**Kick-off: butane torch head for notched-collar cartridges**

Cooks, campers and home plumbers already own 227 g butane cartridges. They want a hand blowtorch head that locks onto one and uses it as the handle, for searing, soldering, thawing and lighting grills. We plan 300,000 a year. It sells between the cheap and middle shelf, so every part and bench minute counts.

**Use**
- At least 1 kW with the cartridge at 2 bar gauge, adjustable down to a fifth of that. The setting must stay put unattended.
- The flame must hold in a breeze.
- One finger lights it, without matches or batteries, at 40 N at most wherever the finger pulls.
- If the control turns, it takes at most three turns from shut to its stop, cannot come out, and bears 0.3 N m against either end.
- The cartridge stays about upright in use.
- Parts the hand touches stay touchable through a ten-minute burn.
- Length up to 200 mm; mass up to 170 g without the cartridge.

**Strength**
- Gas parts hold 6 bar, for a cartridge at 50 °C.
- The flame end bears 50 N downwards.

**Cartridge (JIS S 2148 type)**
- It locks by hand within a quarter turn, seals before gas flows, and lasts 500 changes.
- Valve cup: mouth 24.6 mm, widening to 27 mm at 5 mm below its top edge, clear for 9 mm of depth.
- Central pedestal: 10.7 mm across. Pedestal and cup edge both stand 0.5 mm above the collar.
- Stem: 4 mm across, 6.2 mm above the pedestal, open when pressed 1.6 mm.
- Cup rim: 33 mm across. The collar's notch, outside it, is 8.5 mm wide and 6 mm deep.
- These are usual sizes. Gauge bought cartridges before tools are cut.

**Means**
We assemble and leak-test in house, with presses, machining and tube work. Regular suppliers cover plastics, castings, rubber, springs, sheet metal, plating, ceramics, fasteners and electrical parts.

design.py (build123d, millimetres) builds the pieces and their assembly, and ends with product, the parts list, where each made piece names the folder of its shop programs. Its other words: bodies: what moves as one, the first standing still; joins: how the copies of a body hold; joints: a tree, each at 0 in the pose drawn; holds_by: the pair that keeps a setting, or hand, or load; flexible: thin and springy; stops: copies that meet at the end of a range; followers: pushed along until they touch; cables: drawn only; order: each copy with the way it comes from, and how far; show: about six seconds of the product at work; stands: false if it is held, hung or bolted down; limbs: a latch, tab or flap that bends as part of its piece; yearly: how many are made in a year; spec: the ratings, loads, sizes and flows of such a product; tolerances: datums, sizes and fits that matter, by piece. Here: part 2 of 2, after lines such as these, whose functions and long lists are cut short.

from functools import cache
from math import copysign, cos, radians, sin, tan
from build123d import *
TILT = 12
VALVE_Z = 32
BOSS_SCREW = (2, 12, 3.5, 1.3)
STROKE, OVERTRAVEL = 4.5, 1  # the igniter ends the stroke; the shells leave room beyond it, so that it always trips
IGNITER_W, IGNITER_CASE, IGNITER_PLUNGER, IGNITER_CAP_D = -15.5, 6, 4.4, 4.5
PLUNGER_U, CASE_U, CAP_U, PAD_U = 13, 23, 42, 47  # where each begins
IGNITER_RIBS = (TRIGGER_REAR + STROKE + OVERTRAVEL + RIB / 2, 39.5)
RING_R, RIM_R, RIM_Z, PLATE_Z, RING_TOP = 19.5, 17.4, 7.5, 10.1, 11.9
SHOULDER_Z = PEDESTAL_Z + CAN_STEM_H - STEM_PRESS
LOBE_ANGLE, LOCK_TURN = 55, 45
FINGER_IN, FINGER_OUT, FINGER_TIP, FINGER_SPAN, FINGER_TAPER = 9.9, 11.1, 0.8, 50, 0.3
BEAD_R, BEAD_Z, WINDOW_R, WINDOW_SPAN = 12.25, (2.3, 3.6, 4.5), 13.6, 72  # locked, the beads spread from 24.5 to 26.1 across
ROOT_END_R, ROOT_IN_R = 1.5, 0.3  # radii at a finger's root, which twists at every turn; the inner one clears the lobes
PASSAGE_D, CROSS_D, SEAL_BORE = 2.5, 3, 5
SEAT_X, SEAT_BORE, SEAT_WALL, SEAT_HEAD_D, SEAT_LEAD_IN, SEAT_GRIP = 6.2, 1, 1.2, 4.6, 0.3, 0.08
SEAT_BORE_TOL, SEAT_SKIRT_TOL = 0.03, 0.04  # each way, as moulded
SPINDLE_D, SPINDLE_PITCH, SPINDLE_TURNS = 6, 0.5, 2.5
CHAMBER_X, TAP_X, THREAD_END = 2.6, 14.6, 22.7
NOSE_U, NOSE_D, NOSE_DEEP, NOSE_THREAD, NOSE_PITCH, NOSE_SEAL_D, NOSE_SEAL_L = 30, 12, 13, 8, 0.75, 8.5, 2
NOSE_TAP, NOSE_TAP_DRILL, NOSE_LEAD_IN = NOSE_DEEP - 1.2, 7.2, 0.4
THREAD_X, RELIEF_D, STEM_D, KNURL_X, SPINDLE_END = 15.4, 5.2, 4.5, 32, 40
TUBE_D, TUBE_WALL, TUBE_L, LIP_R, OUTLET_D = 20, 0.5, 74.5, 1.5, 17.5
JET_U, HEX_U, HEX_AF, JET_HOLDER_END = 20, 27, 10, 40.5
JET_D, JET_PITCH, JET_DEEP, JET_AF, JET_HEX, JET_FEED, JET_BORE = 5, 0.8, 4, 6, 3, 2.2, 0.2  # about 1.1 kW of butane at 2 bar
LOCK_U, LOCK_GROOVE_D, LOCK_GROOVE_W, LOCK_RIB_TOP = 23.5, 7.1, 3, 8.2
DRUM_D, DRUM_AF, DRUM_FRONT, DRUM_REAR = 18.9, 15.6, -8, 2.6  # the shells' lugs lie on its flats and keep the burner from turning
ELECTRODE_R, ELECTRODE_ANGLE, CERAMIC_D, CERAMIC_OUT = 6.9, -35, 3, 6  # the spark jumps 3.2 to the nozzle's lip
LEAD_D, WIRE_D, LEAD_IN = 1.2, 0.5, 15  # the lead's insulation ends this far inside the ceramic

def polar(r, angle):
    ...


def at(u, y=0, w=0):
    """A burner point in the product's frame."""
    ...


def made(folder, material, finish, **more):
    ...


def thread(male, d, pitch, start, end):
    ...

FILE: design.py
def finger(k):
    """One of the ring's four fingers, which swings outward as the strip of plate at its root twists."""
    corners = [Rot(0, 0, 90 * k) * Pos(x, y, z) for x, y, z in ((FINGER_IN - 2, -6, 0), (WINDOW_R, 6, PLATE_Z - ROOT_IN_R))]
    angle = LOBE_ANGLE - 45 + 90 * k
    return {"name": f"finger {k + 1}", "of": "Coupling ring-1", "box": [[f(v) for v in zip(*(c.position for c in corners))] for f in (min, max)],
            "at": [*polar(FINGER_IN + 0.3, angle), (PLATE_Z + RING_TOP) / 2], "axis": [*polar(1, angle - 90), 0], "range": [0, 8.8]}


BACK, UP = [cos(radians(TILT)), 0, -sin(radians(TILT))], [sin(radians(TILT)), 0, cos(radians(TILT))]
AHEAD, DOWN = [-v for v in BACK], [-v for v in UP]
PIEZO = "piezo igniter 6 x 6 x 34, 15 kV, 4.5 mm stroke at 20 N, with return spring and PTFE lead"

LEAD_Y, LEAD_W = polar(ELECTRODE_R, 90 + ELECTRODE_ANGLE)

product = {
    "name": "Butane torch head",
    "yearly": 300000,
    "pieces": {
        "Near shell": made("near_shell", "ABS", "white plastic"),
        "Far shell": made("far_shell", "ABS", "white plastic"),
        "Trigger": made("trigger", "ABS", "#747b85 plastic"),
        "Knob": made("knob", "ABS", "#747b85 plastic"),
        "Coupling ring": made("coupling_ring", "acetal (POM)", "black plastic"),
        "Inlet boss": made("inlet_boss", "zinc", "nickel"),
        "Valve body": made("valve_body", "zinc", "zinc", threads=[
            thread(False, SPINDLE_D, SPINDLE_PITCH, [THREAD_END, 0, VALVE_Z], [TAP_X, 0, VALVE_Z]),
            thread(False, NOSE_THREAD, NOSE_PITCH, at(NOSE_U + NOSE_SEAL_L), at(NOSE_U + NOSE_TAP))]),
        "Valve seat": made("valve_seat", "acetal (POM)", "white plastic"),
        "Spindle": made("spindle", "brass C360", "brass", threads=[thread(True, SPINDLE_D, SPINDLE_PITCH, [THREAD_X, 0, 0], [THREAD_END, 0, 0])]),
        "Jet holder": made("jet_holder", "brass C360", "brass", threads=[thread(True, NOSE_THREAD, NOSE_PITCH, [NOSE_U + NOSE_SEAL_L, 0, 0], [JET_HOLDER_END, 0, 0])]),
        "Burner holder": made("burner_holder", "zinc", "zinc"),
        "Mixing tube": made("mixing_tube", "stainless steel 304", "stainless steel"),
        "Flame holder": made("flame_holder", "brass C360", "brass"),
        "Burner tube": made("burner_tube", "stainless steel 304", "polished stainless steel", set=True),
        "Stem seal": made("stem_seal", "rubber NBR", "black rubber"),
        "Liner": {"bought": "ceramic tube 18.4 x 17 x 18", "material": "ceramic C410", "finish": "white ceramic", "grams": 1.6},  # dense cordierite to IEC 60672, which bears the flame's thermal shock; fired to this size by a ceramics maker
        "Liner wrap": {"bought": "ceramic fibre felt tape 0.4 x 16, 1,260 C", "material": "ceramic fibre felt", "finish": "white felt", "grams": 0.1},
        "Filter": {"bought": "porous sintered bronze filter 4 x 3, 40 micron", "material": "sintered bronze", "finish": "bronze", "grams": 0.2},
        "Jet": {"bought": "gas jet M5, 0.20 mm", "material": "brass", "finish": "brass", "grams": 1.3, "threads": [thread(True, JET_D, JET_PITCH, [0, 0, -JET_DEEP], [0, 0, 0])]},
        "Electrode sleeve": {"bought": "ceramic insulator 3 x 62, bore 0.6, counterbore 1.3", "material": "alumina ceramic", "finish": "white ceramic", "grams": 1.5},
        "Electrode wire": {"bought": "solid nickel core 0.5 of the igniter's lead", "material": "nickel", "finish": "nickel", "grams": 0.1},
        "Igniter case": {"bought": PIEZO, "material": "PA6", "finish": "black plastic", "grams": 2},
        "Igniter plunger": {"bought": PIEZO, "material": "acetal", "finish": "black plastic", "grams": 0.5},
        "Igniter cap": {"bought": PIEZO, "material": "brass", "finish": "brass", "grams": 0.6},
        "Spindle seal": {"bought": "ORING 3.2x1", "material": "rubber NBR"},
        "Nose seal": {"bought": "ORING 6x1.5", "material": "rubber NBR"},
        "Tube screw": {"bought": "ISO7045 M2.5x4", "finish": "nickel"},
        "Stop pin": {"bought": "slotted spring pin ISO 8752 2 x 10, heavy duty, 2.82 kN", "material": "spring steel", "finish": "oiled spring steel", "grams": 0.15, "flexible": True},
        "Lock screw": {"bought": "ISO7045 M2.5x5"},
        "Shell screw": {"bought": "TAPPING 2x8"},
        "Boss screw": {"bought": "pan head screw JIS B 1111 M2x12", "material": "steel", "finish": "blackened steel", "grams": 0.35, "threads": [thread(True, BOSS_SCREW[0], 0.4, [0, 0, 0], [0, 0, -BOSS_SCREW[1]])]},
    },
    "bodies": {"head": [], "spindle": ["Spindle-1", "Spindle seal-1", "Knob-1"], "trigger": ["Trigger-1"], "plunger": ["Igniter plunger-1"], "ring": ["Coupling ring-1"]},
    # The knob's press is knurled; the screws in metal and the jet holder go in with thread-locking compound
    "joins": [["Knob-1", "Spindle-1", "press"], ["Mixing tube-1", "Burner holder-1", "press"], ["Flame holder-1", "Mixing tube-1", "press"],
              ["Stop pin-1", "Valve body-1", "press"], ["Valve seat-1", "Valve body-1", "press"], ["Filter-1", "Jet holder-1", "press"],
              ["Near shell-1", "Far shell-1", "press"], ["Liner wrap-1", "Liner-1", "press"], ["Liner wrap-1", "Burner tube-1", "press"],
              ["Electrode sleeve-1", "Burner holder-1", "glue"], ["Electrode wire-1", "Electrode sleeve-1", "glue"]],  # ceramic cement, good to 1,000 C; both lie against shoulders, so the spark gap needs no setting
    "joints": [
        {"name": "valve", "type": "screw", "on": "head", "moves": "spindle", "at": [0, 0, VALVE_Z], "axis": [1, 0, 0], "pitch": SPINDLE_PITCH, "range": [0, 360 * SPINDLE_TURNS], "holds_by": ["Spindle seal-1", "Valve body-1"]},
        {"name": "trigger", "type": "slide", "on": "head", "moves": "trigger", "at": at(PLUNGER_U, 0, IGNITER_W), "axis": BACK, "range": [0, STROKE]},
        {"name": "plunger", "type": "slide", "on": "head", "moves": "plunger", "at": at(CASE_U, 0, IGNITER_W), "axis": BACK, "range": [0, STROKE]},
        {"name": "lock", "type": "hinge", "on": "head", "moves": "ring", "at": [0, 0, PLATE_Z], "axis": [0, 0, 1], "range": [0, LOCK_TURN], "holds_by": ["finger 1", "Inlet boss-1"]}],  # the detents of all four fingers hold it
    "stops": [{"joint": "valve", "at": 0, "between": ["Spindle-1", "Valve seat-1"]}, {"joint": "valve", "at": 360 * SPINDLE_TURNS, "between": ["Spindle-1", "Stop pin-1"]},
              {"joint": "trigger", "at": 0, "between": ["Trigger-1", "Far shell-1"]}, {"joint": "trigger", "at": STROKE, "between": ["Trigger-1", "Igniter plunger-1"]},  # once the plunger has bottomed
              {"joint": "plunger", "at": STROKE, "between": ["Igniter plunger-1", "Igniter case-1"]},
              {"joint": "lock", "at": 0, "between": ["Coupling ring-1", "Inlet boss-1"]}, {"joint": "lock", "at": LOCK_TURN, "between": ["Coupling ring-1", "Inlet boss-1"]}],
    "limbs": [finger(k) for k in range(4)],
    "followers": [{"joint": "plunger", "between": ["Igniter plunger-1", "Trigger-1"], "toward": -1},
                  *[{"joint": f"finger {k + 1}", "between": [f"finger {k + 1}", "Inlet boss-1"], "toward": -1} for k in range(4)]],
    "cables": [{"d": LEAD_D, "finish": "white silicone", "through": [["head", at(sum(IGNITER_RIBS) / 2, 0, IGNITER_W + IGNITER_CASE / 2), UP], ["head", at(34, 8.2, -2), UP],
                                                                         ["head", at(LOCK_U, LEAD_Y, LEAD_W), AHEAD], ["head", at(DRUM_REAR - LEAD_IN, LEAD_Y, LEAD_W), AHEAD]]}],
    "order": [
        {"group": "gas train", "steps": [
            {"put": ["Valve body-1"]},
            {"put": ["Valve seat-1"], "from": [1, 0, 0], "travel": 30},
            {"group": "needle", "steps": [{"put": ["Spindle-1"]}, {"put": ["Knob-1"], "from": [1, 0, 0], "travel": 15}, {"put": ["Spindle seal-1"], "from": [-1, 0, 0], "travel": 14}]},
            {"put": ["@needle"], "from": [1, 0, 0], "travel": 30},
            {"put": ["Stop pin-1"], "from": [0, -1, 0], "travel": 12},
            {"group": "injector", "steps": [{"put": ["Jet holder-1"]}, {"put": ["Filter-1"], "from": BACK, "travel": 5}, {"put": ["Nose seal-1"], "from": BACK, "travel": 12}, {"put": ["Jet-1"], "from": AHEAD, "travel": 8}]},
            {"put": ["@injector"], "from": AHEAD, "travel": 14},
            {"group": "coupling", "steps": [{"put": ["Inlet boss-1"]}, {"put": ["Stem seal-1"], "from": [0, 0, 1], "travel": 5}, {"put": ["Coupling ring-1"], "from": [0, 0, 1], "travel": 15}]},
            {"put": ["@coupling"], "from": [0, 0, -1], "travel": 10},
            {"put": ["Boss screw-1", "Boss screw-2"], "from": [0, 0, -1], "travel": 18},
            {"group": "burner", "steps": [
                {"put": ["Burner holder-1"]},
                {"put": ["Mixing tube-1"], "from": AHEAD, "travel": 10},
                {"put": ["Flame holder-1"], "from": AHEAD, "travel": 10},
                {"put": ["Electrode sleeve-1"], "from": AHEAD, "travel": 68}]},
            {"put": ["@burner"], "from": AHEAD, "travel": 15},
            {"put": ["Lock screw-1"], "from": UP, "travel": 8},
            {"put": ["Electrode wire-1"], "from": BACK, "travel": 68}]},
        {"group": "ignition", "steps": [{"put": ["Igniter case-1", "Igniter plunger-1", "Igniter cap-1"]}, {"put": ["Trigger-1"], "from": AHEAD, "travel": 28}]},
        {"put": ["Far shell-1"]},
        {"put": ["@ignition"], "from": [0, -1, 0], "travel": 30},
        {"put": ["@gas train"], "from": [0, -1, 0], "travel": 40},
        {"put": ["Near shell-1"], "from": [0, -1, 0], "travel": 30},
        {"put": ["Shell screw-1", "Shell screw-2"], "from": [0, -1, 0], "travel": 22},
        {"group": "shield", "steps": [
            {"put": ["Burner tube-1"]},
            {"group": "lining", "steps": [{"put": ["Liner-1"]}, {"put": ["Liner wrap-1"], "from": BACK, "travel": 20}]},
            {"put": ["@lining"], "from": AHEAD, "travel": 24}]},  # the mouth is then curled on the bench, clear of the liner
        {"put": ["@shield"], "from": AHEAD, "travel": 68},
        {"put": ["Tube screw-1"], "from": DOWN, "travel": 8}],

    "show": [{"move": {"lock": LOCK_TURN}, "seconds": 1.2}, {"move": {"valve": 360}, "seconds": 1.5}, {"move": {"trigger": STROKE}, "seconds": 0.5}, {"move": {"trigger": 0}, "seconds": 0.3},
             {"move": {"valve": 360 * SPINDLE_TURNS}, "seconds": 1}, {"move": {"valve": 0}, "seconds": 1.5}],
    "stands": False,
    "tolerances": {"Valve seat": {"features": [{"at": [SEAT_X - SEAT_WALL / 2, 0, 0], "d": SEAT_BORE, "size": [-SEAT_BORE_TOL, SEAT_BORE_TOL]},
                                               {"at": [SEAT_X - SEAT_WALL - 0.6, 0, (SEAL_BORE + SEAT_GRIP) / 2], "size": [-SEAT_SKIRT_TOL, SEAT_SKIRT_TOL]}]}},
    "spec": {"size": [177.6, None, None], "hot": {"Flame holder-1": 300, "Liner-1": 700},  # estimates for the pieces; the flame reaches 1,300 C
             "loads": [{"in": "Valve body-1", "bar": 6}, {"on": "Burner tube-1", "newtons": 50, "way": DOWN, "at": at(LIP_R - TUBE_L, 0, TUBE_D / 2)},
                       {"joint": "trigger", "newtons": 35}, {"joint": "valve", "newton_metres": 0.3}],
             "flows": [{"of": "butane", "bar": 2, "in": [0, 0, SHOULDER_Z + 1], "out": at(JET_U - 1), "open": {"valve": 360 * SPINDLE_TURNS}, "shut": {"valve": 0}, "bore": JET_BORE}]},
}
